We sell garden machines online, straight to homeowners, and want a robotic lawn mower for lawns without a boundary wire. Every unit travels by parcel, and returns for damage or for a worn battery eat the margin.

1. It finds its way without a buried wire, slows for obstacles before it touches them, and stops if it does touch.
2. Cutting width at least 180 mm. Cutting height is set from the phone, from 35 mm or lower to 60 mm or higher.
3. At least 0.4 m/s on level lawn. It climbs 40% slopes.
4. 1.5 hours of mowing per charge.
5. It docks with our present station: a tongue 58 mm wide with a contact strip on each side edge, its centre 118 mm above the ground, giving 25.2 V at 2.5 A.
6. At most 700 mm long, 500 mm wide and 330 mm high. At most 14 kg, with a place to lift it by one hand.
7. It lives outdoors all season, in full sun at 40 °C, and is hosed clean: IP66.
8. It survives a 600 mm drop in its carton and runs as unpacked, with nothing for the customer to assemble.
9. The customer can change blades and battery with common hand tools, without opening the sealed electronics.
10. It meets IEC 60335-2-107, including the manual stop and the lift sensing.
11. 20,000 a year, at a factory cost of 330 euros or less without the station.

The maker is a general appliance firm with plastics, rubber, sheet metal, casting, forging, machining, wire, tube, extrusion, finishing and electronics assembly in house or nearby. It buys motors, bearings, cells and modules from catalogues.

**Design reasoning**

**What the lawn and the parcel ask**

1. *Slope.* I design for 12 kg. On 40% (21.8°) the slope pulls 12 × 9.81 × 0.371 = 44 N. Grass adds about a tenth of the load on the wheels, 11 N. On 200 mm wheels that is 55 × 0.1 / 2 = 2.7 N m each.
2. *Shock.* The worst load I take for a drive wheel in use is the whole mower at three times its weight: 353 N. A caster sees the nose's third of that, about 120 N.
3. *Energy.* A mean draw of 70 W for 1.5 h needs 105 Wh. The station's 25.2 V suits six lithium cells in series, so the pack is 6S2P, 21.6 V and 110 Wh.

**Where the wheels, cutter and eyes go**

4. *Two driven rear wheels and two casters.* Driving all four wheels would grip better. Two more gear motors at 0.8 kg bring 12 kg to 13.6 kg before their housings and wheels, and they strain the cost aim. Battery and drives sit at the rear, where the grip is needed.
5. *Cutter between casters and axle.* Hung ahead of the casters, its 218 mm guard would stretch a 597 mm mower past 700 mm at the same 312 mm wheelbase.
6. *Stereo camera in the brow, helped by satellite reception.* Satellites alone see no obstacles. A lidar turret would have 34 mm left under the height limit, would take the first blow in a dropped carton, and costs more. The camera sits behind glass in a recess.
7. *One sealed tub.* Separate boxes for boards, motors and lift would each need a seal and plugs. One tub with one lid has a single 4 mm cord, squeezed to 2.8 mm, under 14 screws. The battery bay opens downward, outside that seal.

**Driving without loading the gearbox**

8. A wheel carried on the gear motor's 8 mm shaft, 65.5 mm from the gearbox face, would bend it with 353 × 65.5 = 23 N m, or 460 MPa. So a 12 mm stainless axle runs in two 6001 bearings 18 mm apart. The wheel's middle is 29.5 mm outside the outer one, which gives 10.4 N m and 61 MPa. The outer bearing sees 353 × 47.5 / 18 = 930 N.
9. The motor's cross pin drives a slot in the axle, so the wheel's radial load stays off the gearbox. The pin has 0.05 mm to the slot's end, less than the circlip's 0.1 mm of play, so side thrust can reach the gearbox. The slot must be deepened by more than that play, and the thrust then tested. The motor gives 5 N m continuous; the drive is rated at 3 and peaks at 6. At 48 rpm the mower runs 0.50 m/s.
10. The bearings sit in a die-cast A380 housing, bored in one chucking. Filled polypropylene would creep under a bearing seat.

**Cutting grass, not shoes**

11. A rigid steel bar of 200 × 40 × 2 mm stores about 15 J at 2,500 rpm. Three loose 2.5 g blades store 0.6 J each and fold back on impact. Each pulls on its screw with 0.0025 × 0.083 × 262² = 14 N.
12. A 60 W brushless motor turns the disc directly: 0.2 N m × 262 rad/s = 52 W. Its cup is PBT-GF30, for the motor's heat.
13. The guard's rim ends 4.4 mm below the blades. Nineteen teeth cross its open front, with gaps of 5.8 mm.

**Height that stays where it is set**

14. A Tr8 × 2 screw raises the deck on two rods. Its lead angle is 5.2°, so it holds by itself while friction stays above 0.09, which is to be tested under vibration; a belt would need a brake. The drive is rated at 60 N, for a deck of about 1.2 kg.
15. The deck only rests on the nut and can ride up 7 mm over a bump. The guard's front edge is 139 mm ahead of the rods. The sleeves are 80 mm long, so an upward push there jams them only if friction exceeds 80 / (2 × 139) = 0.29.
16. A rubber bellows closes the well round the motor cup.

**Touch, lift and stop**

17. The bumper slides 6 mm against two springs of 0.43 N/mm and trips within 3 mm, near 12 N.
18. Each caster stem drops 8 mm when the nose is lifted, and its magnet leaves a Hall switch.
19. The red button moves two magnets over two switches, through a closed silicone mat. Each channel can open the motor supply alone.

**Making 20,000 a year**

- Tub, drive wheels, guard and hatch: injection moulded PP-GF30, stiff and cheap. Walls lean for a straight pull; side openings cost slides, so they are kept few.
- Cover, skirt, bumper, fender and handle: moulded ASA, for the sun. The lid lies in their shade and is ABS.
- Blade disc and caster forks: moulded PA6-GF30.
- Motor plates, battery strap, bellows clamp, contacts and blades: stamped. Each flat blank comes off strip.
- Wheel axles and cutter hub: turned, because seats must run true.
- Gaskets: die cut. Bellows and key mat: pressed rubber.
- Bought: motors, bearings, bushes, shaft seals, lead screw, battery, camera module, vision computer, antennas, magnets and all screws but those of the blades.

**Leads**

- Bundles run along both tub walls. The blade motor's leads hang in a loop for the lift's travel.
- Leads leave the tub through 16 mm holes that pass the plug; split grommets then close them.

**Assembly and service**

1. Set inserts, bushes and the battery connector in the tub.
2. Build both drive units and screw them on over their gaskets.
3. Fit casters, tower caps and sensors.
4. Fit bellows, rods, screw, deck, bridge and gears.
5. Fit the boards. Plug in the lid's leads, then close the lid.
6. Fit skirt, fender, cover and handle, then charging socket and bumper.
7. Fit battery, strap and hatch; then hub, guard and disc with blades; last the wheels.

Blades come off with a 3 mm hex key. The battery is behind six hatch screws and two strap screws, all reached from below.

**Check against the brief**

The model below still lacks the deeper slot in the wheel axles, the root radii and carton padding asked for under 8, the sealed connector asked for under 9 and the rear lift sensor asked for under 10; all of these bar its release.

1. Wire-free navigation, slowing for obstacles and stopping on touch: to be tested. At 0.5 m/s the mower carries 1.5 J and the bumper springs take 0.07 J, so the bumper senses but does not cushion. The camera must slow the mower first.
2. Cutting width: met, 200 mm. Height: met, 30 to 70 mm, by motor; setting it from the phone, through the vision computer's radio, is to be tested.
3. Speed: met, 0.50 m/s. Slope: torque is sufficient, 2.7 N m, or 3.2 at 14 kg, of the motor's 5 N m continuous; grip on wet grass to be tested.
4. Run time: to be tested. 110 / 70 gives 1.57 h at the mean draw. A plain diode in the charging path would take some tenths of a volt and leave the pack a little short of full, which may use up that margin. So a transistor works as the diode, and loses only hundredths of a volt. With all drives at rated load it falls below an hour. The pack's life in cycles is not shown; its maker must state it.
5. Station: met in size and voltage. The knees of the contacts stand 55 mm apart for the 58 mm tongue. Their heating at 2.5 A is to be tested.
6. Size: met, 597 × 450 × 296 mm. Mass: 12 kg by estimate, to be weighed. One-hand lift: a grip bar is provided; its screws into plastic are to be tested.
7. IP66 and heat: to be tested. The vision computer's 5 W through a heat sink of about 5 K/W puts it 25 K above the tub's air. The blade motor's closed cup cools poorly, so a thermistor cuts its current in long heavy grass.
8. Drop: to be tested. The gear motors hang from 2 mm plates, and many ribs and bosses have sharp roots, which need radii. The carton's padding is not in the model yet and has to be worked out first. Nothing to assemble: met.
9. Blade change: met. Battery change: not met. The lid stays shut, but the connector in the bay's roof is not sealed, so the bay must be kept dry while it is open. A sealed panel connector must replace it; its room in the roof has to be worked out.
10. Safety standard: to be tested, above all the guard, as the blades pass 3 mm behind its teeth. At a pitch of 18 mm the teeth would leave gaps of about 15 mm, and a finger would fit through. They stand at half that pitch, which leaves 18 / 2 − 3.2 = 5.8 mm; how grass enters is to be tested. Manual stop: drawn with two channels; the blades' stopping time is to be tested. Lift sensing: not met at the rear. The grip bar lies behind the axle, so a pull on it leaves the casters down and their switches silent. A further lift sensor must stop the blades whenever the rear is raised, by the bar or by the fender; its place has to be worked out.
11. Cost: not costed; it must be summed against the 330 euros before release. Two driven wheels, the camera, moulded structure and catalogue motors serve it.

One point on shipping stays open: 110 Wh is above the 100 Wh limit for simplified lithium transport, so parcels travel as class 9 goods. You must tell us whether your carriers take them; that answer isn't in yet.

design.py (build123d, millimetres) builds the pieces and their assembly, and ends with product, the parts list, where each made piece names the folder of its shop programs. Its other words: bodies: what moves as one, the first standing still; joins: how the copies of a body hold; joints: a tree, each at 0 in the pose drawn; lifted: off the floor for this move; stops: copies that meet at the end of a range; couples: gears, screws, belts and cables; rolls: how it runs on the floor; springs: their two ends; cables: drawn only; order: each copy with the way it comes from, and how far; show: about six seconds of the product at work; along: threaded on before the wire is fixed; yearly: how many are made in a year; spec: the ratings, loads, sizes and flows of such a product; drives: what moves each axis; tools: tool points with their payload; unit: two parts of one bought reducer or screw. Part 1 of 4:

FILE: design.py
"""Robotic lawn mower with stereo camera: x across, y to the rear, z up; the origin lies on the ground under the drive axle."""
import functools
import math

from build123d import *


WALL = 3  # mouldings
DRAFT = 1
FINE_DRAFT = 0.6  # ribs, bosses and bores
SHUT_OFF = 3  # the lean of an edge along which the mould's halves shut on each other
CORNER_R, FINE_CORNER_R = WALL / 2, 1  # inside corners between walls, and in the small mouldings
SIDES = (1, -1)
UP = (Align.CENTER, Align.CENTER, Align.MIN)
DOWN = (Align.CENTER, Align.CENTER, Align.MAX)

# Thread-forming screws: diameter, length, pilot hole, boss, clearance hole
HOUSING_SCREW = (4.2, 16, 3.35, 9, 4.8)
CLAMP_SCREW = (3.5, 13, 2.8, 7.5, 4)
SHORT_SCREW = (3.5, 9.5, *CLAMP_SCREW[2:])
BOARD_SCREW = (2.9, 9.5, 2.3, 6.5, 3.4)
PILOT_DEPTH = 37  # the longest core pin
INSERT_D, INSERT_L, INSERT_BOSS, M4_CLEAR = 5, 8, 10, 4.5  # brass inserts M4
BUSH_GRIP = 0.08  # plastic bushes are this much larger than their seats, and their bores close by nearly as much
GASKET_T, GASKET_GAP = 1.5, 1.2  # flat rubber, free and fitted
BOARD_T, BOARD_R = 1.6, 2

# The seam between skirt and cover is a plane that rises to the rear. Cover, fender, handle, keypad and camera are drawn on it.
SEAM_Z, SEAM_TILT = 211, 8.5
SEAM = Location((0, 0, SEAM_Z), (SEAM_TILT, 0, 0))
SEAM_FRONT, SEAM_REAR, SEAM_R = -449, 75, 46
SEAM_HALF = (183, 197)  # half width at the nose and at the rear

# Cover: each level is its height, then half width and y at the brow, at the end of the corner, at the waist and at the rear
COVER_WALL = 3
CREASE_H, CHEEK_H, DECK_H = 38, 56, 79
BROW_Y, WAIST_Y = -424, -130
CREASE_LEVEL = (CREASE_H, (88, BROW_Y), (163, -322), (179, WAIST_Y), (185, 58))
CHEEK_LEVEL = (CHEEK_H, (76, BROW_Y + 0.3), (122, -335), (147, WAIST_Y), (151, 54))
EDGE_LEVEL = (DECK_H - 2, (62, BROW_Y + 0.7), (86, -345), (110, WAIST_Y), (111, 50))
DECK_LEVEL = (DECK_H, (58, BROW_Y + 4), (79, -345), (102, WAIST_Y), (103, 48))
BROW_FOOT, BROW_HEAD, BROW_DEPTH = (86, 37), (60, 73.5), 2  # the recess round the camera
STEP_FOOT, STEP_TOP = 18, 23  # the small step across the nose
COVER_SCREWS = ((120, -430), (160, -290), (172.5, -100), (171, 59))  # a driver passes the wheels and the bumper's springs

# Keypad, on the seam plane
TRAY_HALF, TRAY_FRONT, TRAY_REAR, TRAY_DEPTH = 33, -201, -45, 2.5  # the shallow recess that holds keys, stop button and rain pins
TRAY_SLOPE = 65  # its soft edge
TRAY_FLOOR = DECK_H - TRAY_DEPTH
TRAY_UNDER = TRAY_FLOOR - COVER_WALL
KEY_D, KEY_X, KEY_YS, KEY_TOP = 22, 15, (-184, -151), 80
KEY_WAIST = 11  # joins the rear pair into a rocker
STOP_W, STOP_L, STOP_R, STOP_Y, STOP_TOP = 54, 40, 8, -106, 84
STOP_BEVEL, STOP_GAP = 2, 0.7
# The stop button swings on two arms under the tray, so its magnets sink as far wherever it is pressed
STOP_WALL, STOP_FLANGE, STOP_FOOT, STOP_MAGNET = 2, 2, 70, (12, -117)
HINGE_Y, HINGE_ARM, HINGE_PIN = -52, (24, 4, 5), (4, 32.5)  # arm: x, width, height; pin: diameter, x of its end
HINGE_PLAY, HINGE_SCREW_X, HINGE_WASHER = 0.2, 36.6, (4.3, 15, 1)
HINGE_SEAT = STOP_FOOT - HINGE_PIN[0] / 2 - HINGE_PLAY
STOP_SPRING = (12, 0.8, 5, 30)  # outer diameter, wire, coils, free length
RAIN_X, RAIN_Y, RAIN_PIN = 4.5, -62, (3, 12, 5, 1.2)  # shank, length, head, head's height
KEYPAD_TOP, KEYPAD_W, KEYPAD_FRONT, KEYPAD_REAR = 63, 94, -204, -72
KEYPAD_SCREWS = ((42, -190), (42, -145), (42, -86))
KEYPAD_SOCKET_Y, RAIN_SOCKET_X, KEYPAD_LEAD = -80, 20, ("+3V3", "GND", "KEY4", "KEY3", "KEY2", "KEY1", "STOP_B", "STOP_A", "RAIN")
MAT_T, MAT_W, MAT_EAVES, SWITCH_H = 1.5, 72, 4, 5.1  # rain runs off the mat beyond the board's front edge
STOP_SWING = math.degrees(math.asin((STOP_FOOT - KEYPAD_TOP - MAT_T) / (HINGE_Y - STOP_Y + STOP_L / 2 + STOP_FLANGE)))  # its front edge lands on the mat

# Camera, on the seam plane
WINDOW_W, WINDOW_H, WINDOW_R, WINDOW_Z = 114, 32, 8, 54
LENS_PITCH, LENS_D = 70, 17
BEZEL_FRONT, BEZEL_DEPTH, BEZEL_WALL = BROW_Y + 0.5, 30, 2.2  # 8 free behind the module for its plug
BEZEL_DRAFT, BEZEL_LEAD, WINDOW_PLAY = 1.2, 0.6, 0.9  # the bezel's nose has 1.5 all round in the cover's window
GLASS_INSET, GLASS_T, GLASS_SUNK, GLASS_RIM_DRAFT = 3.5, 1.1, 2.5, 20
GLASS = (WINDOW_W - 2 * GLASS_INSET - 0.6, WINDOW_H - 2 * GLASS_INSET - 0.6, WINDOW_R - GLASS_INSET)
TAPE_T, TAPE_HOLE = 0.5, LENS_D + 1.5  # double-sided acrylic foam tape holds and seals the glass, and lets the bezel grow under it
GLASS_SEAT = -GLASS_SUNK - TAPE_T
BEZEL_SCREWS, MODULE_SCREW_X, MODULE_DEPTH = ((48.5, 9), (48.5, -9)), 16, 16
BRACKET_T, BRACKET_FOOT, BRACKET_HALF = 2, 26, 42
CAMERA_SEAT = (30, -372, 183)  # x, y, z of the two bosses on the lid

# Skirt
SKIRT_Z, SKIRT_FRONT, SKIRT_R, SKIRT_END = 46, -461, 52, -20
SKIRT_HALF = (194, 205)  # at the nose and at SKIRT_END
SKIRT_CREASE = Location((0, 0, 133.5), (2, 0, 0))
SKIRT_LEAN = (3, 1.2)  # how far the crease lies inside the lower edge, at the nose and at the sides
NOTCH_Y, NOTCH_Z = -388.5, 94  # its upper rear corner; the edge under it leans by SHUT_OFF
ARCH = ((-108, 90), (-87, 162), (-49, 208))  # the wheel arch in side view; the edge under it leans by SHUT_OFF
SKIRT_OPENING = ((88, -436, 4), (100, -421, 6), (154, -421, 20), (152, -280, 0), (166, -20, 0))  # inner edge of its flange
SKIRT_SCREWS = ((166, -360), (172, -128))

# Charging socket: y, width, height and corner radius at the mouth, the throat and the back
MOUTH_Z, SOCKET_WALL = 118, 2
MOUTH = ((-463, 96, 45, 14), (-434, 70, 32, 10), (-412, 68, 31, 10))
CONTACT_X, CONTACT_T, CONTACT_W, CONTACT_R = 21, 0.4, 10, 1.2
CONTACT_LEGS, CONTACT_BENDS = (13.6, 19, 4), (100, -45)  # flat lengths, and the angles between them: the knees stand 55 apart
TONGUE_W, TONGUE_PLAY = 58, 1  # the station's tongue, which four ribs guide: it bends each contact by 0.5 to 2.5
LEAD_WINDOW, TERMINAL = (18, 10, 3), (4.3, 8, 0.75, 3.3, 11)  # the ring terminals pass this window; hole, ring, thickness, barrel, reach

# Bumper: z, front and half width at its lower edge, crease and upper edge
BUMPER_LEVELS = ((44, -461, 193), (68, -465, 198), (92.5, -459, 191))
BUMPER_R, BUMPER_END, BUMPER_Z = 54, -409, 68
BUMPER_TRAVEL, BUMPER_FLANGE = 6, 13
GUIDE_SLOT = (9.6, 8.3)  # wider than high, so that one corner can go in alone
GUIDE_X, GUIDE_Y, GUIDE_SCREW = 106, -446.2, (8, 50, 6, 11, 13, 5.5)  # shoulder screws: shoulder, its length, thread, its length, head, its height
BUMPER_SPRING, SPRING_SEAT_Y = (20, 1.3, 9, 62), -450  # outer diameter, wire, coils, free length
BUMPER_MAGNET_X, BUMPER_MAGNET_Y = 84, -422.5  # trips within 3 of the 6 mm
SENSOR, SENSOR_PITCH, SENSOR_STAND = (26, 11, 3), 17, 10  # potted Hall sensors on the chin

# Fender: the ledges over the wheels and the apron behind, as (x, y, radius) on the seam plane
LEDGE_LIP, LEDGE_BEVEL = 6.5, (4, 1.6)  # the bevel's width and height
FENDER_OUTLINE = ((190, -42, 0), (225, -31, 10), (225, 60, 22), (138, 132, 20))
FENDER_OPENING = ((160, -60, 0), (160, 34, 8), (76, 34, 6), (66, 62, 6))
APRON, APRON_Z = ((164, -60, 0), (164, 64, 20), (104, 127, 20)), 153
FENDER_SCREW, FENDER_SEAT = (95, 48), (213.5, 219.5)  # x, y and the two faces of its pads, in the mower's frame
GATE_POCKET, GATE_POCKET_DEPTH = (12, 8, 2), 0.8  # under the rear rims of cover and handle, for the vestiges of their gates
COVER_SLIDE = 5.5  # the cover is lowered this far ahead of its place, and pushed back over the camera; its pocket is longer by as much

# Handle: its section across, as (x, height) on the seam plane
HANDLE_SECTION = ((194, 0), (190, 28), (187, 41), (117, 76), (108, 68))
HANDLE_FRONT, HANDLE_BAND, HANDLE_REAR = 40, 66, 128
GRIP, GRIP_COLLAR = (112, 26, 9, 88), 4.2  # the hand hold: width, length, corner radius, y; its collar's wall at the top
GRIP_BAR, GRIP_SCREW_X = (19, 28, 2.5), 46  # the round bar behind it: diameter, height of its axis, wall
FINGER_ROOM = (104, 24, 8, 105)  # the window in the fender under the bar
HANDLE_SCREWS = ((72, 114), (156, 90))

# Drive wheels
AXLE_Z = 100
WHEEL_FACE, WHEEL_W = 223, 45
WHEEL_R, TREAD_R, RIM_R, RIM_FACE_R = 100, 92, 88, 84.5
LUGS, LUG_TIP, LUG_ROOT, LUG_BLEND = 20, 6, 11, 3
WHEEL_RIBS, WHEEL_RIB_W, WHEEL_POSE = 4, 8, 15
DISH = ((79, 0), (58, -14), (37, -1))  # radius, and height over the wheel's face
CAP_R, CAP_SUNK = 27, 5
HUB_X, HUB_L, HUB_D, LABYRINTH_R = 187, 18, 19, 21.5
HOOK_W, HOOK_T, HOOK_PLAY, HOOK_BARB = 10, 1.6, 0.2, 0.6

# Drive units, measured along the axle from the middle of the mower
GEARMOTOR_D, GEARBOX_L, GEARMOTOR_L, GEARMOTOR_PCD, GEARMOTOR_BOSS, GEARMOTOR_SHAFT = 42, 50, 105, 35, 25, (8, 22)
GEARMOTOR_X, PLATE_T, PLATE_D, PLATE_PCD = 135, 2, 58, 50
MOUNT_X, MOUNT_D, MOUNT_PITCH, FLANGE_W, FLANGE_R, FLANGE_T = 146, 65, 57, 72, 7.5, 4
FLANGE_X, MOUNT_PAD = MOUNT_X + GASKET_GAP, 8  # the flange stops on four pads in the gasket's holes
AXLE_D, AXLE_START, AXLE_END, AXLE_FLATS, AXLE_COLLAR, CROSS_PIN_X = 12, 140, 218, 9, 15, 143.5
WHEEL_BEARING, BEARING_XS = (12, 28, 8, 17.1), (149, 167)  # 6001: bore, outside, width, inner ring
WHEEL_SEAL, SEAL_X, NOSE_D, NOSE_END = (12, 22, 7), 177, 35, 185.5
CIRCLIP = (29.4, 1.2, 1.3)  # DIN 472 28: groove, ring, groove's width

# Tub and lid
HULL = 3.5  # wall of tub and lid
HULL_R = HULL / 2  # their inside corners; the outside ones have one wall more
TUB_HALF, TUB_FRONT, TUB_REAR, TUB_RS = 135, -400, 98, (20, 40)
RIM_Z, FLOOR_Z, SUMP_Z, STEP_Y = 150, 100, 55, -56
GROOVE_W, GROOVE_DEPTH, RIM_LIP, CORD_D = 5.4, 2.8, 1.8, 4
LUG_OUT = 10.5
LID_SCREWS = ((66, TUB_FRONT - LUG_OUT), *((TUB_HALF + LUG_OUT, y) for y in (-335, -245, -155, -60, 54)), (46, TUB_REAR + LUG_OUT))
CHIN_Z, CHIN_Y, CHIN_GUSSETS, GUSSET_DEPTH = 46, -386, (94, 116), 28
NOSE_GROMMETS = ((88, 124), (-88, 124), (-46, 124))  # x, z: the leads of both bumper sensors, and the charging lead
LID_FRONT_Z, LID_HOOD_H, LID_REAR_Z, LID_STEPS = 178, 30, 192, (-345, -335, 10, 22)
LID_DOME = (34, 260.5, 5)  # over each guide rod: diameter, top, draft
CAMERA_GROMMET, KEYPAD_GROMMET, VENT, VENT_D = (62, -368), (0, 38), (-50, 70), 12
HULL_HOLE, BRACKET_HOLE = 16, 12  # each lets its lead's plug pass; a split grommet then closes it round the lead
DATA_CABLE, CHARGE_WIRE, HALL_WIRE, HALL_STAGGER = 4, 1.6, 1.1, 0.7
VENT_RING = (12, 1.5, 1.2)  # O-ring: bore, cord, depth of its groove
ANTENNA_Y, ANTENNA_Z, ANTENNA_PITCH, RADIO_Y = -22, 225, 50, -272
CABLE_GUIDES, CABLE_X = (-290, -205, -120), 122
CABLE_FORK = (-100, -110, 134)  # grips the fixed end of the blade leads' loop: x, y, top

# Battery: 12 cells 18650, in a bay that opens downward
PACK, BAY_Y, BAY, BAY_ROOF, PACK_Z = (116, 42, 70), 52, (154, 45.8, 6), 134, 62
PACK_PLAY, PAD_FLAP = 1.5, (1.1, 24)  # at each end rib's foot, 0.8 at the roof; the foam beside the pack: fitted thickness, height
STRAP_X, STRAP_W, STRAP_T = 68, 16, 1.5
HATCH, HATCH_SCREWS = (176, 80, 10), tuple((x, BAY_Y + dy) for x in (-66, 0, 66) for dy in (-33, 33))
HATCH_RIBS, HATCH_COLLAR, FOAM_T, FOAM_GAP = (-46, -23, 23, 46), 7.5, 2, 1.3  # closed-cell EPDM foam, free and fitted
CONNECTOR, CONNECTOR_WINDOW = (67, 65.5), (12.6, 10)  # in the bay's roof

# Boards
MAIN_Z, MAIN_HALF, MAIN_FRONT, MAIN_REAR = 146, 100, -72, 44
MAIN_SCREWS = ((-88, -66), (0, -66), (88, -66), (-66, 38), (0, 38), (66, 38))
VISION_Y, VISION_Z, VISION, VISION_HOLES = -282, 112, (85, 56), (76, 48)
SINK, SINK_Z, SINK_PITCH = (66, 64, 3, 40, 8), 118, 52  # width, length, base, height, fins: about 5 K/W in still air
FIN_PITCH = 8.2
HALL, HALL_PITCH, HALL_SOCKET_X = (42, 14), 34, 8
HOME_Y, HOME_Z = -240, 139  # home is seen over the last 3.7 of the way down
MAGNET_D, MAGNET_T = 6, 3
MAGNET_GLUED = 6.06  # a magnet's seat
# The Hall switches answer to a south pole at their marked face, or a north pole at their back. Home and bumper magnets meet the face, and are glued in
# with the south pole outward; stem and stop magnets work through the board, and are glued in with the north pole outward.

# Cutting deck, drawn at 50 mm cutting height
CUTTER_Y, LIFT_TRAVEL, FLOAT_TRAVEL = -170, 20, 7
BLADE, BLADE_Z, BLADE_PIVOT_R, BLADE_TAIL, BLADES = (35, 18, 0.6), 50.4, 78, 13, 3
BLADE_HOLE, BLADE_BEVEL, BLADE_SCREW = 6.2, 20, (6, 1.2, 10, 2.6, 7)  # shoulder, its length, head, its height, thread's length
BLADE_SOCKET = (3, 2)  # across flats, depth
DISC_R, DISC_Z, DISC_HUB_Z, DISC_PCD = 88, 51.6, 59, 22
CUTTER_HUB_D, CUTTER_HUB_TOP, CUTTER_PILOT, SET_SCREW_Z, CUTTER_SKIRT = 32, 75.5, 13, 67, (1.8, 3.5)
BLADE_MOTOR, BLADE_MOTOR_Z, BLADE_MOTOR_PCD, BLADE_SHAFT = (57, 55), 84, 38, (8, 24)
SHAFT_SEAT, CUTTER_FLOOR, CUTTER_VENT = BLADE_MOTOR_Z - BLADE_SHAFT[1], 2, 4  # the hub is pushed home on the shaft's end
CUTTER_HUB_FOOT, CUTTER_BORE = SHAFT_SEAT - CUTTER_FLOOR, BLADE_SHAFT[0] + 0.02
BLADE_SEAL, SEALING_WASHER = (8, 22, 7), (4.5, 7, 1)
BLADE_LEADS = ((4.5, -6), (3, -11.25))  # diameter, and y in the grip on the cup's rim
CUP_R, CUP_TOP, GUARD_SCREW_R, GUARD_COLLAR = 38, 171, 32.5, 5.6
GUARD_R, GUARD_Z, GUARD_RIM_Z, GUARD_WALL = 109, 70, 46, 2.6  # the rim ends 4.4 under the blades and 1.8 under their screws
GUARD_MOUTH, GUARD_TEETH, TOOTH_PITCH, TOOTH = (-72, 63), 19, 5, (103.5, 3.2)  # mouth: y, z; tooth: inner radius, width
WELL_R, WELL_TOP, RING_SCREW_R, RING_ANGLES = 53, 140, 62, [22.5 + 45 * k for k in range(8)]
BELLOWS_R, BELLOWS_T, BELLOWS_BORE, FOLDS, FOLD_R = (40.6, 51), 0.8, 54, 6, 1.4  # deep folds, which the deck's weight stretches with ease
FOLD_CREST, BELLOWS_CLAMP = 2.4, (52, 81, 1.5)  # the steel ring under its foot: bore, outside, thickness
BELLOWS_LIP, BEAD = 1.2, (1.6, 0.35)  # its flanges, and the width and height of the bead that seals on each
ROD_X, ROD_Y, ROD_D, ROD_TOP, ROD_SOCKET = 72, -140, 7.5, 252, 10  # the rods' play in their bushes takes up the pitch error of three mouldings
ROD_L = ROD_TOP - FLOOR_Z - HULL
ROD_SEAT, ROD_SLOT = ROD_D + 0.05, 1  # the bridge holds the left rod in a round seat, and the right one in a slot that is this much longer across the mower
SLEEVE_FOOT, SLEEVE_L = 135, 80  # the guard's whole rim lies within two guide lengths of the rods
SLEEVE_TOP = SLEEVE_FOOT + SLEEVE_L
ROD_BUSH = (8, 10, 5.5, 15)  # bore, outside, length, flange
SCREW_Y, SCREW_LEAD, SCREW_END_D, SCREW_TOP = -92, 2, 4.8, 218
SCREW_FOOT, SCREW_PLAY, SCREW_BUSH = 106, 0.5, (5, 7, 5, 11)  # the screw stands between the flanges of two bushes
NUT, NUT_SCREW_X, NUT_SCREW = (26, 8, 10.2, 15), 9, (4, WALL + FLOAT_TRAVEL, 3, 7, 7, 3)  # flange, its thickness, barrel, length
NUT_TOP = CUP_TOP - WALL
BRIDGE_Z, BRIDGE_POST, BRIDGE_FOOT, BRIDGE_KEEL = 205, (58, -98), 135, 20
BRIDGE_OUTLINE = ((46, -116, 12), (56, -156, 10), (88, -156, 12), (88, -120, 20), (70, -76, 10))
BRIDGE_HOOD = (18.5, 2.5, SLEEVE_TOP + 1.5 + LIFT_TRAVEL + FLOAT_TRAVEL)  # over each sleeve: bore, wall, roof
LIFT_MOTOR, LIFT_MOTOR_PCD, LIFT_SHAFT = (22, 62), 17, (4, 12)
MODULE, PINION_TEETH, GEAR_TEETH, GEAR_Z, GEAR_W = 1, 24, 36, 210.8, 6
LIFT_MOTOR_X = MODULE * (PINION_TEETH + GEAR_TEETH) / 2

# Casters
CASTER_X, CASTER_Y = 68, -334  # as far in and back as their swing clears the guard, which leaves a sliver in view under the bumper
TRAIL, CASTER_R, CASTER_W, CASTER_HUB, CASTER_DROP = 22, 38, 28, 32.4, 8
STEM_D, STEM_BUSH, TOWER = 10, (10, 12, 10, 18), (97, 130)
STEM_FOOT, STEM_TOP, STEM_COLLAR, STEM_HOLE = 80, 143, (16, 3), 9.6
STEM_GROOVE, AXLE_GROOVE = (8, 1.05), (7, 0.95)  # DIN 6799: diameter, width
STEM_PLAY, AXLE_PLAY = 0.3, 0.15  # a stem keeps 0.2 in bushes that are pressed in and wet, and drops by its own weight
FORK_TOP, FORK_HALF, FORK_T = 93, 21.5, 4
FORK_SIDE = ((-14, CASTER_R), (TRAIL + 9, CASTER_R), (TRAIL + 6, FORK_TOP - 22), (15, FORK_TOP), (-13.5, FORK_TOP))  # y, z
CASTER_AXLE, CASTER_BUSH = (8, 48, 12, 2.5), (8, 10, 5.5, 15)  # diameter, length, head, its height
CASTER_BUSH_SEAT = 9.95
TOWER_CAP_Z, TOWER_RING = 145, (17, 1.5, 125)  # O-ring: bore, cord, z


def lean(height, angle=DRAFT):
    return abs(height) * math.tan(math.radians(angle))


def both(points):
    """Each place, and its twin on the other side."""
    return [(side * x, *rest) for x, *rest in points for side in SIDES]


def around(half):
    """A closed outline from its right half."""
    return [*half, *((-x, *rest) for x, *rest in reversed(half))]


def polar(r, angle, centre=(0, 0)):
    return centre[0] + r * math.cos(math.radians(angle)), centre[1] + r * math.sin(math.radians(angle))


def outline(corners, z=0.0, inset=0.0):
    """A closed wire through corners (x, y, radius), counter-clockwise, moved inward by inset."""
    points, runs = [Vector(c[0], c[1], z) for c in corners], []
    for k, corner in enumerate(corners):
        a, b = (points[k] - points[k - 1]).normalized(), (points[(k + 1) % len(points)] - points[k]).normalized()
        turn = math.atan2(a.cross(b).Z, a.dot(b))
        inward = Vector(0, 0, 1).cross(a + b).normalized()
        tip = points[k] + inward * (inset / math.cos(turn / 2))
        radius = max(corner[2] - inset * math.copysign(1, turn), 0.3) if len(corner) > 2 and corner[2] else 0
        reach, bulge = radius * math.tan(abs(turn) / 2), math.copysign(radius / math.cos(turn / 2) - radius, turn)
        runs.append((tip - a * reach, tip + inward * bulge, tip + b * reach) if radius else (tip,))
    edges = []
    for run, following in zip(runs, runs[1:] + runs[:1]):
        if len(run) > 1:
            edges.append(Edge.make_three_point_arc(*run))
        edges.append(Edge.make_line(run[-1], following[0]))
    return Wire(edges)


def oblong(w, l, r=0, x=0, y=0):
    """Corners of a rectangle about (x, y)."""
    return around([(w / 2, y - l / 2, r), (w / 2, y + l / 2, r)]) if not x else [(x + a, b, c) for a, b, c in oblong(w, l, r, 0, y)]


def drafted(corners, root, tip, inset=0.0, angle=DRAFT):
    """A prism that has this outline at its root and narrows toward its tip."""
    return Solid.make_loft([outline(corners, root, inset), outline(corners, tip, inset + math.copysign(lean(tip - root, angle), angle))], ruled=True)


def peg(at, root, tip, d, angle=FINE_DRAFT):
    """A round boss or core pin: d across at its tip, wider at its root."""
    plane = Plane((at[0], at[1], root), x_dir=(1, 0, 0), z_dir=(0, 0, math.copysign(1, tip - root)))
    return Solid.make_cone(d / 2 + lean(tip - root, angle), d / 2, abs(tip - root), plane) if angle else Solid.make_cylinder(d / 2, abs(tip - root), plane)


def pin(at, z0, z1, d):
    return peg(at, z0, z1, d, 0)


def pilot(at, mouth, bottom, screw):
    """The cored hole for a thread-forming screw: the pilot size at its mouth, with half a degree of draft."""
    return peg(at, mouth, bottom, screw[2] - 2 * lean(bottom - mouth, 0.55), 0.55)


def rib(a, b, root, tip, t=1.6, angle=FINE_DRAFT):
    """A drafted rib from a to b, t thick at its tip."""
    length, way = math.dist(a, b), math.degrees(math.atan2(b[1] - a[1], b[0] - a[0]))
    return Location(((a[0] + b[0]) / 2, (a[1] + b[1]) / 2, 0), (0, 0, way)) * drafted(oblong(length, t), tip, root, angle=-angle)


def beyond(origin, normal, size=1500):
    """All that lies on the side of a plane to which its normal points."""
    return Plane(origin, z_dir=normal).location * Solid.make_box(size, size, size, Plane((-size / 2, -size / 2, 0)))


def creases(body):
    """The edges at which two of its faces meet at an angle."""
    normals = {}
    for face in body.faces():
        for edge in face.edges():
            normals.setdefault(edge, []).append(face.normal_at(edge @ 0.5))
    return [edge for edge, pair in normals.items() if pair[0].get_angle(pair[-1]) > 15]


def blended(body, radius, *others):
    """The body joined to the others, with a radius along each root."""
    joined = body.fuse(*others).solid()
    return joined.fillet(radius, [edge for edge in creases(joined) if all(shape.distance_to(edge @ 0.5) < 0.01 for shape in (body, Compound(others)))])


# Sketch planes for features that a side slide forms: their z points out of the mower
NOSE = Plane.XZ  # x across, y up, z forward
FLANK = Plane.YZ  # x to the rear, y up, z to the left wheel


def seam_half(y):
    return SEAM_HALF[0] + (SEAM_HALF[1] - SEAM_HALF[0]) * (y - SEAM_FRONT) / (SEAM_REAR - SEAM_FRONT)


def seam_corners(rear):
    return around([(SEAM_HALF[0], SEAM_FRONT, SEAM_R), (seam_half(rear), rear, 0)])


def cover_level(h, brow, corner, waist, rear, flare, inset=0.0, drop=0.0):
    """One level of the cover; flare is the direction in which it leaves the brow, 0 straight across and 90 straight back."""
    front_inset = max(inset, (COVER_WALL + BROW_DEPTH - 0.6) * bool(inset) * (h >= CREASE_H))
    a, b, c, d = (Vector(x - inset, y + dy, h - drop)
        for (x, y), dy in zip((brow, corner, waist, rear), (front_inset, 0, 0, -max(inset, COVER_WALL * bool(inset)))))
    along = (d - c).normalized()
    middle = ((c - b).normalized() * 2 - along).normalized()
    right = [Edge.make_spline([a, b], [Vector(*polar(1, flare)), middle]), Edge.make_spline([b, c], [middle, along]), Edge.make_line(c, d)]
    flip = lambda p: Vector(-p.X, p.Y, p.Z)
    left = [Edge.make_line(flip(d), flip(c)), Edge.make_spline([flip(c), flip(b)], [-flip(along), -flip(middle)]),
        Edge.make_spline([flip(b), flip(a)], [-flip(middle), -flip(Vector(*polar(1, flare)))])]
    return Wire([Edge.make_line(flip(a), a), *right, Edge.make_line(d, flip(d)), *left])


def nose_level(h):
    """The cover's lower band at a height between seam and crease."""
    seam = [(SEAM_HALF[0] - SEAM_R, SEAM_FRONT), *((seam_half(y), y) for y in (SEAM_FRONT + SEAM_R, WAIST_Y, SEAM_REAR))]
    return h, *(tuple(p + (q - p) * h / CREASE_H for p, q in zip(low, high)) for low, high in zip(seam, CREASE_LEVEL[1:]))


@functools.cache
def cover_form(wall=0.0):
    """The cover's outer body, or the room inside it."""
    rim = cover_level(*nose_level(-1 if wall else 0), 0, wall * 1.1)
    crease = cover_level(*CREASE_LEVEL, 0, wall * 0.8, wall * 0.7)
    cheek = cover_level(*CHEEK_LEVEL, 35, wall * 0.5, wall * 0.9)
    edge = cover_level(*EDGE_LEVEL, 62, wall * 0.4, wall)
    deck = cover_level(*DECK_LEVEL, 64, wall * 0.2, wall)
    bands = [Solid.make_loft([rim, crease], ruled=True), Solid.make_loft([crease, cheek, edge]), Solid.make_loft([edge, deck], ruled=True)]
    flat = lambda f: f.bounding_box().size.Z < 0.01
    skin = [f for band in bands for f in band.faces() if not flat(f)]
    return Solid(Shell([*skin, Face(rim), Face(deck)])).fix()


@functools.cache
def skirt_form(wall=0.0, top=0.0):
    """The skirt's outer body, or the room inside it up to top under the seam."""
    lower = around([(SKIRT_HALF[0], SKIRT_FRONT, SKIRT_R), (SKIRT_HALF[1], SKIRT_END + wall * 2, 0)])
    crease = around([(SKIRT_HALF[0] - SKIRT_LEAN[1], SKIRT_FRONT + SKIRT_LEAN[0], SKIRT_R), (SKIRT_HALF[1] - SKIRT_LEAN[1], SKIRT_END + wall * 2, 0)])
    seam = seam_corners(SKIRT_END + wall * 2)
    return Solid.make_loft([outline(lower, SKIRT_Z - bool(wall), wall), SKIRT_CREASE * outline(crease, 0, wall), SEAM * outline(seam, -top, wall * 0.7)],
        ruled=True)


def skirt_room():
    """What the skirt leaves free, with its corners rounded; two cross walls close the gap behind the bumper's ends."""
    room = skirt_form(WALL, WALL)
    room = room.fillet(CORNER_R, room.faces().sort_by(Axis.Z)[-1].edges().sort_by(Axis.Y)[:-1])
    walls = [rib((side * 158, NOTCH_Y + 4.5), (side * 215, NOTCH_Y + 4.5), seam_z(NOTCH_Y) - 1, SKIRT_Z + 1, 1) for side in SIDES]
    hollow = room.cut(*walls).solid()
    return hollow.fillet(FINE_CORNER_R, new_edges(room, *walls, combined=hollow))


def arch_cut():
    (y, z), low = ARCH[0], SKIRT_Z - 1
    foot = (y - lean(z - low, SHUT_OFF), low)
    with BuildPart() as cut:
        with BuildSketch(FLANK):
            with BuildLine():
                Line(foot, ARCH[0])
                ThreePointArc(*ARCH)
                Polyline(ARCH[-1], (ARCH[-1][0], 230), (60, 230), (60, low), foot)
            make_face()
        extrude(amount=230, both=True)
    return cut.part


def notch_cut():
    """The room that the bumper takes out of the skirt."""
    return FLANK * drafted([(-490, 20), (NOTCH_Y + lean(NOTCH_Z - 20, SHUT_OFF), 20), (NOTCH_Y, NOTCH_Z, 4), (-490, NOTCH_Z)], -230, 230, angle=0)


def mouth_form(wall=0.0, back=0.0):
    """The funnel of the charging socket, or the room inside it."""
    rings = [NOSE * outline(oblong(w, h, r, 0, MOUTH_Z), -y + back * (y == MOUTH[-1][0]), wall) for y, w, h, r in MOUTH]
    return Solid.make_loft(rings, ruled=True)


@functools.cache
def bumper_form(wall=0.0):
    levels = [outline(around([(half, front, BUMPER_R), (half, BUMPER_END + 20, 0)]), z + reach, wall)
        for (z, front, half), reach in zip(BUMPER_LEVELS, (-1, 0, 1))]
    low, high = BUMPER_LEVELS[0][0] + wall, BUMPER_LEVELS[2][0] - wall
    between = NOSE * drafted(oblong(420, high - low, 0, 0, (low + high) / 2), -BUMPER_END - bool(wall), 470, angle=FINE_DRAFT)
    return (Solid.make_loft(levels, ruled=True) & between).solid()


def bumper_room():
    room = bumper_form(WALL)
    return room.fillet(CORNER_R, [edge for edge in creases(room) if edge.center().Y < BUMPER_END and abs(edge.center().Z - BUMPER_Z) > 10])


def bumper_hollow():
    """What its upper and lower flange leave open."""
    _, front, half = BUMPER_LEVELS[2]
    return drafted(around([(half, front, BUMPER_R), (half, BUMPER_END + 30, 0)]), 0, 140, BUMPER_FLANGE, angle=0)


@functools.cache
def handle_form(wall=0.0):
    """A faceted cap: its section, cut by the roof, by the two hips and by the rear corners."""
    horn, hip = (Vector(x, HANDLE_BAND, h) for x, h in (HANDLE_SECTION[3], HANDLE_SECTION[2]))
    section = [(HANDLE_SECTION[0][0], -2 * wall), *((x, h - wall * 0.4 * (h > CREASE_H), 3 + wall) for x, h in HANDLE_SECTION[1:])]
    form = NOSE * drafted(around(section), -HANDLE_FRONT + wall, -HANDLE_REAR - 5, wall, angle=0)
    facets = [(horn, Vector(0, 4, 5)), (Vector(0, HANDLE_REAR, 0), Vector(0, 1, 0.05))]
    for side in SIDES:
        flip = lambda p: Vector(side * p.X, p.Y, p.Z)
        facets += [(flip(horn), flip((hip - horn).cross(Vector(0, 4, -3.4)))),
            (flip(Vector(HANDLE_SECTION[0][0], SEAM_REAR + 3, 0)), flip(Vector(0.66, 0.75, 0.22)))]
    for point, normal in facets:
        form = form - beyond(point - normal.normalized() * wall, normal)
    return form.solid()


def handle_room():
    """What the cap and the hand hold's collar leave free, with its corners rounded."""
    room, collar = handle_form(WALL), grip_form(GRIP_COLLAR)
    room = room.fillet(CORNER_R, [edge for edge in creases(room) if edge.center().Z > 0 and edge.center().Y > HANDLE_FRONT])
    # The grip bar lies on the collar's rear edge
    collar = collar - beyond((0, HANDLE_BAND, HANDLE_SECTION[3][1] - 26), (0, -4, -5)) - beyond((0, 0, GRIP_BAR[1]), (0, 0, -1))
    hollow = (room - collar).solid()
    return hollow.fillet(CORNER_R, new_edges(room, collar, combined=hollow))


def handle_front():
    """The room ahead of the handle, which the cover's rear wall fills."""
    edge = [(SEAM_REAR + 4.5, -9), (CREASE_LEVEL[4][1] + 0.5, CREASE_H), (EDGE_LEVEL[4][1] - 7.5, DECK_H + 38)]
    return FLANK * drafted([(0, -9), *edge, (0, DECK_H + 38)], -240, 240, angle=0)


def grip_form(grow=0.0):
    w, l, r, y = GRIP
    return drafted(oblong(w, l, r, 0, y), DECK_H, 10, -grow, angle=-DRAFT if not grow else DRAFT)


def fender_form(wall=0.0):
    corners = around([(FENDER_OUTLINE[0][0], FENDER_OUTLINE[0][1], 0), *FENDER_OUTLINE[1:]])
    levels = [(-LEDGE_LIP - 1, wall), (-wall, wall + 0.2)] if wall else [(-LEDGE_LIP, 0), (-LEDGE_BEVEL[1], 0.2), (0, LEDGE_BEVEL[0])]
    return Solid.make_loft([outline(corners, h, inset) for h, inset in levels], ruled=True)


def tub_corners():
    return around([(TUB_HALF, TUB_FRONT, TUB_RS[0]), (TUB_HALF, TUB_REAR, TUB_RS[1])])


def bay_form(wall=0.0):
    """The battery bay, or its wall's face inside the tub."""
    bay = drafted(oblong(*BAY, 0, BAY_Y), SUMP_Z - 1, BAY_ROOF + wall, -wall, FINE_DRAFT)
    return bay if wall else bay.fillet(CORNER_R, bay.edges().group_by(Axis.Z)[-1])


def well_form(wall=0.0, top=WELL_TOP):
    return peg((0, CUTTER_Y), FLOOR_Z - 1, top, 2 * (WELL_R + wall) - 2 * lean(top - WELL_TOP, FINE_DRAFT))


@functools.cache
def tub_form(wall=0.0):
    """The tub's outer body, or the room inside it: deep at the drives, shallow over cutter and casters."""
    body = drafted(tub_corners(), RIM_Z + bool(wall), SUMP_Z + wall, wall, FINE_DRAFT)
    under = [(TUB_FRONT - 10, 0), (STEP_Y + 2, 0), (STEP_Y, FLOOR_Z, 6), (TUB_FRONT - 10, FLOOR_Z)]
    return (body - FLANK * drafted(under, -200, 200, -wall, angle=0)).solid()


def tub_room():
    """What the tub's walls, the battery bay and the cutter well leave free, with its corners rounded."""
    room = tub_form(HULL).cut(bay_form(WALL), well_form(WALL)).solid()
    return room.fillet(HULL_R, [edge for edge in creases(room) if edge.center().Z < FLOOR_Z + HULL + 1])


def hood_z(y):
    return SEAM_Z + y * math.tan(math.radians(SEAM_TILT)) + LID_HOOD_H / math.cos(math.radians(SEAM_TILT))


@functools.cache
def lid_form(wall=0.0):
    """The lid's outer body, or the room inside it: a low deck at each end, a hood over the lift, and a dome over each guide rod."""
    a, b, c, d = LID_STEPS
    side = [(TUB_FRONT - 10, 100), (TUB_REAR + 10, 100), (TUB_REAR + 10, LID_REAR_Z), (d, LID_REAR_Z, 5), (c, hood_z(c), 8), (b, hood_z(b), 8),
        (a, LID_FRONT_Z, 5), (TUB_FRONT - 10, LID_FRONT_Z)]
    body = drafted(tub_corners(), RIM_Z - 5 * bool(wall), 250, HULL + 0.3 + wall, 3)
    d, top, draft = LID_DOME
    domes = [peg(at, LID_REAR_Z, top - wall, d - 1.85 * wall, draft) for at in both([(ROD_X, ROD_Y)])]
    form = blended((body & FLANK * drafted(side, -200, 200, wall, angle=0)).solid(), HULL_R + wall, *domes)
    return form.fillet(HULL_R + HULL - wall, [edge for edge in creases(form) if edge.center().Z > RIM_Z + 1])


def wheel_section():
    """The face of the wheel from the cap's edge inward, and its back from the hub outward, as (radius, height over the face)."""
    floor = HUB_X + HUB_L - WHEEL_FACE
    face = [(CAP_R + 1, -CAP_SUNK), (CAP_R + 0.7, floor), (0, floor)]
    back = [(0, floor - WALL), (CAP_R + 3.4, floor - WALL), (CAP_R + 3.8, -CAP_SUNK - 2)]
    return face, back


def fork_under():
    """What lies under the fork's front edge and under its axle."""
    with BuildPart() as under:
        with BuildSketch(FLANK):
            Polygon((-40, 0), (60, 0), (60, CASTER_R), (TRAIL - 9, CASTER_R), (-14, FORK_TOP - 16), (-40, FORK_TOP - 16), align=None)
            with Locations((TRAIL, CASTER_R)):
                Circle(9, mode=Mode.SUBTRACT)
        extrude(amount=45, both=True)
    return under.part


def fork_room():
    room = drafted(oblong(2 * (FORK_HALF - FORK_T), 70, 2, 0, 24), CASTER_R - 10, FORK_TOP - WALL, angle=FINE_DRAFT)
    return room.fillet(FINE_CORNER_R, room.edges().group_by(Axis.Z)[-1])


def cover_room():
    """The room inside the cover, rounded along the rear wall, and along the crease as far forward as it is steep."""
    room, ahead = cover_form(COVER_WALL), beyond((0, COVER_SCREWS[1][1], 0), (0, -1, 0))
    rear = (room - ahead).solid()
    corners = [edge for edge in creases(rear) if min(edge.center().Y, edge.center().Z) > 0 or abs(edge.center().Z - CREASE_H) < COVER_WALL]
    return rear.fillet(CORNER_R, corners) + (room & ahead)


def make_cover():
    with BuildPart() as cover:
        add(cover_form())
        _, brow, (x, y), waist, rear = nose_level(STEP_FOOT)
        step = [cover_level(h, (brow[0] - 6, brow[1] + back), (x - 9 - back, y), (waist[0] - 20, waist[1]), (rear[0] - 20, 0), 0)
            for h, back in ((STEP_FOOT - 2, 0), (STEP_TOP, 0.6))]
        add(Solid.make_loft(step, ruled=True))
        add(cover_room(), mode=Mode.SUBTRACT)
        # Camera recess and window
        add([brow_cut(6), window_cut()], mode=Mode.SUBTRACT)
        # Keypad tray, the frame that clamps the mat, and the board's bosses
        tray = around([(TRAY_HALF, TRAY_FRONT, 8), (TRAY_HALF, TRAY_REAR, TRAY_HALF - 2)])
        under = DECK_H - COVER_WALL + 0.5
        add(drafted(tray, under, TRAY_UNDER, -7, TRAY_SLOPE))
        frame, foot = oblong(MAT_W - 4, KEYPAD_REAR - KEYPAD_FRONT - 10, 5, 0, (KEYPAD_FRONT + KEYPAD_REAR) / 2), KEYPAD_TOP + GASKET_GAP
        add(drafted(frame, foot, TRAY_UNDER + 1.5, angle=-FINE_DRAFT) - drafted(frame, foot - 1, under, 1.8, FINE_DRAFT))
        add(drafted(oblong(8, 6, 0, 0, frame[0][1] + 1), foot - 1, foot + 3, angle=3), mode=Mode.SUBTRACT)  # lets the rain out at the low end
        add([peg(at, under, KEYPAD_TOP, BOARD_SCREW[3]) for at in both(KEYPAD_SCREWS)])
        # The stop button's arms pass the frame, and each of its pins lies in a fork that a washer closes
        (arm_x, arm_w, _), (pin_d, pin_end), screws = HINGE_ARM, HINGE_PIN, both([(HINGE_SCREW_X, HINGE_Y)])
        cheek, slot = arm_x + arm_w / 2 + HINGE_PLAY, pin_d + 2 * HINGE_PLAY
        add([drafted(oblong(arm_w + 2, 8, 0, side * arm_x, frame[1][1] - 1), foot - 1, TRAY_UNDER) for side in SIDES], mode=Mode.SUBTRACT)
        add([peg(at, under, HINGE_SEAT, SHORT_SCREW[3]) for at in screws])
        add([rib((side * cheek, y), (side * (HINGE_SCREW_X - 1), y), under - 0.5, HINGE_SEAT, 1.6)
            for side in SIDES for y in (HINGE_Y + way * (slot / 2 + 0.8) for way in SIDES)])
        add([drafted(oblong(2 * (pin_end - cheek + 0.3), slot, 0, side * cheek, HINGE_Y), HINGE_SEAT, TRAY_UNDER, angle=FINE_DRAFT) for side in SIDES], mode=Mode.SUBTRACT)
        add([rib((x, HINGE_Y - slot / 2 - 0.5), (x, HINGE_Y + slot / 2 + 0.5), under - 0.5, HINGE_SEAT + slot, 2) for x in (cheek + 2, -cheek - 2)])
        add([pilot(at, HINGE_SEAT, HINGE_SEAT + SHORT_SCREW[1], SHORT_SCREW) for at in screws], mode=Mode.SUBTRACT)
        add([peg(at, TRAY_UNDER + 0.5, TRAY_UNDER - 4, RAIN_PIN[0] + 3.2) for at in both([(RAIN_X, RAIN_Y)])])
        add(drafted(tray, TRAY_FLOOR, DECK_H + 0.5, angle=-TRAY_SLOPE), mode=Mode.SUBTRACT)
        add([pin(at, TRAY_UNDER - 0.1, DECK_H, KEY_D + 0.8) for at in both([(KEY_X, y) for y in KEY_YS])], mode=Mode.SUBTRACT)
        add(drafted(oblong(2 * KEY_X, KEY_WAIST + 0.8, 0, 0, KEY_YS[1]), TRAY_UNDER - 0.1, DECK_H, angle=0), mode=Mode.SUBTRACT)
        add(drafted(oblong(STOP_W, STOP_L, STOP_R, 0, STOP_Y), TRAY_UNDER - 0.1, DECK_H, -STOP_GAP, angle=0), mode=Mode.SUBTRACT)
        add([pin(at, KEYPAD_TOP, DECK_H, RAIN_PIN[0] - 0.05) for at in both([(RAIN_X, RAIN_Y)])], mode=Mode.SUBTRACT)
        add([pilot(at, KEYPAD_TOP, under - 0.5, BOARD_SCREW) for at in both(KEYPAD_SCREWS)], mode=Mode.SUBTRACT)
        # Bosses for the screws from below, tied to the wall, and three cross ribs under the deck
        inside = [peg(at, 60, 0, HOUSING_SCREW[3]) for at in both(COVER_SCREWS)]
        for x, y in both(COVER_SCREWS):
            inside.append(rib((x, y), (x, y - 20) if y < BROW_Y else (x + math.copysign(30, x), y), 60, 4, 1.2))
        inside += [rib((-150, y), (150, y), DECK_H, DECK_H - 11, 1.4) for y in (KEYPAD_FRONT - 90, KEYPAD_FRONT - 20, TRAY_REAR + 25)]
        pilots = [pilot(at, 0, PILOT_DEPTH, HOUSING_SCREW) for at in both(COVER_SCREWS)]
        add((inside[0].fuse(*inside[1:]).cut(*pilots) & cover_form(COVER_WALL / 2)).solids())
    return cover.part


def brow_cut(ahead):
    return NOSE * drafted(around([(*BROW_FOOT, 1), (*BROW_HEAD, 8)]), -BROW_Y - BROW_DEPTH, -BROW_Y + ahead, angle=-DRAFT)


def window_cut():
    return NOSE * drafted(oblong(WINDOW_W, WINDOW_H, WINDOW_R, 0, WINDOW_Z), -BROW_Y - BROW_DEPTH - COVER_WALL - 1, -BROW_Y + 1, -WINDOW_PLAY, angle=0)


def seam_z(y):
    return SEAM_Z + y * math.tan(math.radians(SEAM_TILT))


def skirt_opening():
    return SEAM * drafted(around(SKIRT_OPENING), -WALL - 1, 5, angle=-SEAM_TILT - 2)


def make_skirt():
    with BuildPart() as skirt:
        add(skirt_form())
        add(SEAM * (drafted(seam_corners(-70), -1, 2.5, 5.2, SEAM_TILT + 1.5) - drafted(seam_corners(-50), -2, 3, 7.6, -DRAFT)))  # the lip inside the cover's rim
        add(skirt_room(), mode=Mode.SUBTRACT)
        add(skirt_opening(), mode=Mode.SUBTRACT)
        # Bosses that stand on the tub's arms, and ribs down the long walls
        add([peg(at, seam_z(at[1]) - 1, RIM_Z, HOUSING_SCREW[3]) for at in both(SKIRT_SCREWS)])
        add([peg(at, seam_z(at[1]) - 1.5, RIM_Z + 16, HOUSING_SCREW[3]) for at in both(SKIRT_SCREWS[:1])])
        ribs = [rib((x, y), (math.copysign(215, x), y), seam_z(y) - 1.5, RIM_Z + 2, 1.4) for x, y in both(SKIRT_SCREWS[1:])]
        ribs += [rib((x, y), (math.copysign(215, x), y), seam_z(y) - 1.5, SKIRT_Z + 30, 1) for x, y in both([(186, -320), (189, -240), (192, -170)])]
        add([r & skirt_form(WALL / 2, WALL / 2) for r in ribs])
        add([pilot(at, RIM_Z, RIM_Z + 14, HOUSING_SCREW) for at in both(SKIRT_SCREWS)], mode=Mode.SUBTRACT)
        add([peg(at, seam_z(at[1]) + 2, RIM_Z + 17, 5) for at in both(SKIRT_SCREWS[1:])], mode=Mode.SUBTRACT)  # the long bosses are cored from above
        for at in both(COVER_SCREWS[:3]):
            middle = SEAM * Location((*at, -WALL / 2))
            add(pin((middle.position.X, middle.position.Y), middle.position.Z - 3, middle.position.Z + 3, HOUSING_SCREW[4] + 0.2), mode=Mode.SUBTRACT)
        add([arch_cut(), notch_cut(), mouth_form(-0.2)], mode=Mode.SUBTRACT)
    return skirt.part

def make_bumper():
    wall_y = -BUMPER_LEVELS[1][1] - 2.5
    with BuildPart() as bumper:
        add(bumper_form())
        add(bumper_room(), mode=Mode.SUBTRACT)
        add(bumper_hollow(), mode=Mode.SUBTRACT)
        inside = [rib((x, BUMPER_Z - 30), (x, BUMPER_Z + 30), wall_y + 2, wall_y - 13, 1.4) for x in (-140, -37, 0, 37, 140)]
        for x, z in both([(GUIDE_X, BUMPER_Z)]):
            inside += [peg((x, z), wall_y + 2, -GUIDE_Y, 12), rib((x - 12, z), (x + 12, z), wall_y + 2, -SPRING_SEAT_Y),
                rib((x, z - 12), (x, z + 12), wall_y + 2, -SPRING_SEAT_Y)]
        inside += [peg(at, wall_y + 2, -BUMPER_MAGNET_Y, MAGNET_D + 3.5) for at in both([(BUMPER_MAGNET_X, BUMPER_Z)])]
        add((NOSE * inside[0].fuse(*inside[1:]) & bumper_form(WALL / 2)).solids())
        for at in both([(GUIDE_X, BUMPER_Z)]):
            add([NOSE * pin(at, -GUIDE_Y - 1, -GUIDE_Y + 10, GUIDE_SCREW[2] + 1), NOSE * peg(at, -GUIDE_Y, wall_y - 3, GUIDE_SCREW[2])], mode=Mode.SUBTRACT)
        for at in both([(BUMPER_MAGNET_X, BUMPER_Z)]):
            add([NOSE * pin(at, -BUMPER_MAGNET_Y - 1, -BUMPER_MAGNET_Y + MAGNET_T, MAGNET_GLUED), NOSE * peg(at, -BUMPER_MAGNET_Y, wall_y - 3, MAGNET_D - 1.8)],
                mode=Mode.SUBTRACT)
    return bumper.part


def make_fender():
    level = SEAM.inverse()
    with BuildPart() as fender:
        add(fender_form())
        add(fender_form(WALL), mode=Mode.SUBTRACT)
        apron = drafted(around(APRON), -1, -90, angle=FINE_DRAFT) - drafted(around([(APRON[0][0], APRON[0][1] - 9, 0), *APRON[1:]]), 0, -91, 3.4, -FINE_DRAFT)
        plate = drafted(oblong(500, 300), -WALL, -1, angle=0)
        apron = blended(plate, CORNER_R, apron) - plate
        add(apron - level * beyond((0, 0, APRON_Z), (0, 0, -1)) - beyond((0, FENDER_OUTLINE[0][1] + 1, 0), (0, -1, -0.02)))
        add(fender_opening(), mode=Mode.SUBTRACT)
        # Level pads for the two screws into the lid
        pads = [(level * Location((x, y, sum(FENDER_SEAT) / 2))).position for x, y in both([FENDER_SCREW])]
        slab = level * drafted(oblong(300, 100, 0, 0, FENDER_SCREW[1]), *FENDER_SEAT, angle=0)
        add([peg((p.X, p.Y), -WALL / 2, tip, 10) & slab for p in pads for tip in (-8, 5)])
        add([pin((p.X, p.Y), -9, 6, HOUSING_SCREW[4] + 0.5) for p in pads], mode=Mode.SUBTRACT)
        with Locations(*both([COVER_SCREWS[3], *HANDLE_SCREWS])):
            Hole(HOUSING_SCREW[4] / 2, WALL + 0.5)
        add(drafted(oblong(*FINGER_ROOM[:3], 0, FINGER_ROOM[3]), 1, -WALL - 1), mode=Mode.SUBTRACT)
        w, l, r = GATE_POCKET
        for rear, slide in ((SEAM_REAR, COVER_SLIDE), (HANDLE_REAR, 0)):
            add(drafted(oblong(w, l + slide, r, 0, rear - (WALL + slide) / 2), -GATE_POCKET_DEPTH, 1, angle=-30), mode=Mode.SUBTRACT)
    return fender.part


def fender_opening():
    return drafted(around(FENDER_OPENING), -LEDGE_LIP - 1, 1, angle=0)


GRIP_BAR_Y = GRIP[3] + GRIP[1] / 2 + lean(DECK_H - GRIP_BAR[1]) + GRIP_BAR[0] / 2  # flush with the rear wall of the hand hold
GRIP_SCREWS, GRIP_SEAT = both([(GRIP_SCREW_X, GRIP_BAR_Y)]), GRIP_BAR[1] - GRIP_BAR[0] / 2 + 4


def make_handle():
    with BuildPart() as handle:
        add(handle_form())
        add(handle_room(), mode=Mode.SUBTRACT)
        inside = [peg(at, 60, 0, HOUSING_SCREW[3]) for at in both(HANDLE_SCREWS)]
        inside += [rib((x, y), (x, y + 30), 60, 2, 1.2) for x, y in both(HANDLE_SCREWS)]
        inside += [peg(at, 60, GRIP_SEAT + WALL, CLAMP_SCREW[3]) for at in GRIP_SCREWS]
        pilots = [pilot(at, 0, PILOT_DEPTH, HOUSING_SCREW) for at in both(HANDLE_SCREWS)]
        pilots += [pilot(at, GRIP_SEAT + WALL, GRIP_SEAT + CLAMP_SCREW[1] + 0.6, CLAMP_SCREW) for at in GRIP_SCREWS]
        add((inside[0].fuse(*inside[1:]).cut(*pilots) & handle_form(WALL / 2)).solids())
        add([grip_form(), handle_front()], mode=Mode.SUBTRACT)
    return handle.part


def grip_bar_form(wall=0.0):
    d, h, _ = GRIP_BAR
    rod = FLANK * pin((GRIP_BAR_Y, h), -GRIP[0], GRIP[0], d - 2 * wall)
    return rod & drafted(oblong(GRIP[0], 2 * d, 0, 0, GRIP_BAR_Y), h, h - d, wall)


def make_grip_bar():
    """A half-round shell under the handle's roof, which the fingers hook."""
    d, h, wall = GRIP_BAR
    with BuildPart() as bar:
        add(grip_bar_form())
        add(grip_bar_form(wall), mode=Mode.SUBTRACT)
        inside = [peg(at, h - d, GRIP_SEAT + WALL, CLAMP_SCREW[3] + 4) for at in GRIP_SCREWS]
        inside += [rib((x, GRIP_BAR_Y - d), (x, GRIP_BAR_Y + d), h - d, h - 0.5, 1.2) for x in (-22, 0, 22)]
        add([solid & grip_bar_form(wall / 2) for solid in inside])
        add([peg(at, h - d, GRIP_SEAT, CLAMP_SCREW[3]) for at in GRIP_SCREWS], mode=Mode.SUBTRACT)
        add([pin(at, GRIP_SEAT, h, CLAMP_SCREW[4]) for at in GRIP_SCREWS], mode=Mode.SUBTRACT)
    return bar.part


def make_charging_socket():
    back, throat, guide = -MOUTH[2][0], -MOUTH[1][0], TONGUE_W / 2 + TONGUE_PLAY
    room = mouth_form(SOCKET_WALL, WALL)
    with BuildPart() as socket:
        add(mouth_form())
        add(skirt_form(), mode=Mode.INTERSECT)
        add(room.fillet(FINE_CORNER_R, room.edges().group_by(Axis.Y)[-1]), mode=Mode.SUBTRACT)
        for side in SIDES:
            ramp = beyond((side * guide, 1 - throat, MOUTH_Z), (-side * 3, -2, 0))
            for z in (MOUTH_Z + way * (CONTACT_W / 2 + 1) for way in SIDES):
                add(NOSE * rib((side * CONTACT_X, z), (side * (guide + 1), z), back + 2, back + WALL + 1.2, 1.6, 3))  # keeps the contact from turning
                add((NOSE * rib((side * (guide + 0.2), z), (side * (guide + 12), z), back + 2, throat + 14, 1.1, 0.5) - ramp) & mouth_form(SOCKET_WALL / 2, WALL / 2))
            add(NOSE * pin((side * CONTACT_X, MOUTH_Z), back - 1, back + WALL + 1, CLAMP_SCREW[4]), mode=Mode.SUBTRACT)
        add(NOSE * drafted(oblong(*LEAD_WINDOW, 0, MOUTH_Z), back - 1, back + WALL + 1, angle=0), mode=Mode.SUBTRACT)
    return socket.part


def bent_strip(legs, bends, radius, t):
    """The section of a bent strip that starts along +x with its underside on y = 0; a positive bend turns up."""
    at, way, sides = Vector(0, t / 2), Vector(1, 0), ([], [])
    left = lambda v: Vector(-v.Y, v.X)
    for leg, bend in zip(legs, (*bends, 0)):
        for edges, off in zip(sides, (t / 2, -t / 2)):
            edges.append(Edge.make_line(at + left(way) * off, at + way * leg + left(way) * off))
        at += way * leg
        if bend:
            centre = at + left(way) * math.copysign(radius + t / 2, bend)
            swing = lambda p, share: centre + (p - centre).rotate(Axis.Z, bend * share)
            for edges, off in zip(sides, (t / 2, -t / 2)):
                edges.append(Edge.make_three_point_arc(*(swing(at + left(way) * off, share) for share in (0, 0.5, 1))))
            at, way = swing(at, 1), way.rotate(Axis.Z, bend)
    ends = [Edge.make_line(sides[0][k] @ p, sides[1][k] @ p) for k, p in ((0, 0), (-1, 1))]
    return Face(Wire([*sides[0], *sides[1], *ends]))


def make_charging_contact():
    """The foot lies on z = 0 with its screw hole at the origin."""
    with BuildPart() as contact:
        with BuildSketch(Plane.XZ):
            with Locations((-CONTACT_W / 2, 0)):
                add(bent_strip(CONTACT_LEGS, CONTACT_BENDS, CONTACT_R, CONTACT_T))
        extrude(amount=CONTACT_W / 2, both=True)
        Cylinder(CLAMP_SCREW[4] / 2, 2, mode=Mode.SUBTRACT)
    return contact.part


def make_stop_button():
    """On the seam plane, with the two arms of its hinge."""
    shape, under = oblong(STOP_W, STOP_L, STOP_R, 0, STOP_Y), STOP_TOP - STOP_WALL
    (arm_x, arm_w, arm_h), (pin_d, pin_end), root = HINGE_ARM, HINGE_PIN, STOP_Y + STOP_L / 2 - 5
    with BuildPart() as button:
        add(drafted(shape, TRAY_UNDER, STOP_TOP))
        chamfer(button.edges().group_by(Axis.Z)[-1], STOP_BEVEL)
        add(drafted(shape, STOP_FOOT, TRAY_UNDER, -STOP_FLANGE))
        with BuildSketch(FLANK.offset(arm_x), FLANK.offset(-arm_x)):
            with BuildLine():
                top, bottom = (HINGE_Y, STOP_FOOT + arm_h / 2), (HINGE_Y, STOP_FOOT - arm_h / 2)
                Polyline(top, (root, top[1]), (root, STOP_FOOT), (root + 3, STOP_FOOT), (root + 10, bottom[1]), bottom)
                ThreePointArc(bottom, (HINGE_Y + arm_h / 2, STOP_FOOT), top)
            make_face()
        extrude(amount=arm_w / 2, both=True)
        add([FLANK * pin((HINGE_Y, STOP_FOOT), side * arm_x, side * pin_end, pin_d) for side in SIDES])
        add(drafted(shape, STOP_FOOT, under, STOP_WALL), mode=Mode.SUBTRACT)
        fillet(button.edges(Select.LAST).group_by(Axis.Z)[-1], FINE_CORNER_R)
        add([peg(at, under, STOP_FOOT, MAGNET_D + 2.6) for at in both([STOP_MAGNET])])
        add(peg((0, STOP_Y), under, under - 5, STOP_SPRING[0] - 2.4))
        add(peg((0, STOP_Y), under - 5, under, STOP_SPRING[0] - 5.4), mode=Mode.SUBTRACT)
        for at in both([STOP_MAGNET]):
            add([peg(at, STOP_FOOT, STOP_FOOT + MAGNET_T, MAGNET_GLUED, 0.8), peg(at, STOP_FOOT, under, MAGNET_D - 1.2, DRAFT)], mode=Mode.SUBTRACT)
    return button.part


def make_key_mat():
    base, keys = KEYPAD_TOP + MAT_T, both([(KEY_X, y) for y in KEY_YS])
    waist = lambda grow: oblong(2 * KEY_X - 4, KEY_WAIST + grow, 0, 0, KEY_YS[1])
    with BuildPart() as mat:
        with BuildSketch(Plane.XY.offset(KEYPAD_TOP)):
            with Locations((0, KEYPAD_REAR - 2)):
                RectangleRounded(MAT_W, KEYPAD_REAR - 2 - KEYPAD_FRONT + MAT_EAVES, 6, align=(Align.CENTER, Align.MAX))
        extrude(amount=MAT_T)
        with BuildSketch(Plane.XY.offset(base)):
            with Locations(*keys):
                Circle(KEY_D / 2 + 3)
        extrude(amount=3, taper=45)  # the web that gives
        add([peg(at, base + 3, KEY_TOP, KEY_D - 0.3) for at in keys])
        fillet(mat.edges().group_by(Axis.Z)[-1], 2)
        add([drafted(waist(6), base, base + 3, angle=45), drafted(waist(0), base + 2, KEY_TOP - 1)])
        with BuildSketch(Plane.XY.offset(KEYPAD_TOP)):
            with Locations(*keys):
                Circle(KEY_D / 2 + 3.2)
        extrude(amount=SWITCH_H + 0.6, taper=45, mode=Mode.SUBTRACT)
        add([peg(at, base, KEY_TOP - 3, KEY_D - 5) for at in keys], mode=Mode.SUBTRACT)
        add([drafted(waist(6.4), KEYPAD_TOP, KEYPAD_TOP + SWITCH_H + 0.6, angle=45), drafted(waist(-4.4), base, KEY_TOP - 3.5, angle=FINE_DRAFT)],
            mode=Mode.SUBTRACT)
        add([peg(at, KEY_TOP - 3, KEYPAD_TOP + SWITCH_H + 0.1, 5) for at in keys])  # plungers on the switches
        add(peg((0, STOP_Y), base, base + 3, STOP_SPRING[0] - 2.6))  # centres the stop button's spring
    return mat.part


def make_rain_pin():
    d, length, head, height = RAIN_PIN
    with BuildPart() as rain:
        Cylinder(head / 2, height, align=UP)
        fillet(rain.edges().group_by(Axis.Z)[-1], 0.4)
        Cylinder(d / 2, length, align=DOWN)
        chamfer(rain.edges().group_by(Axis.Z)[0], 0.3)
    return rain.part
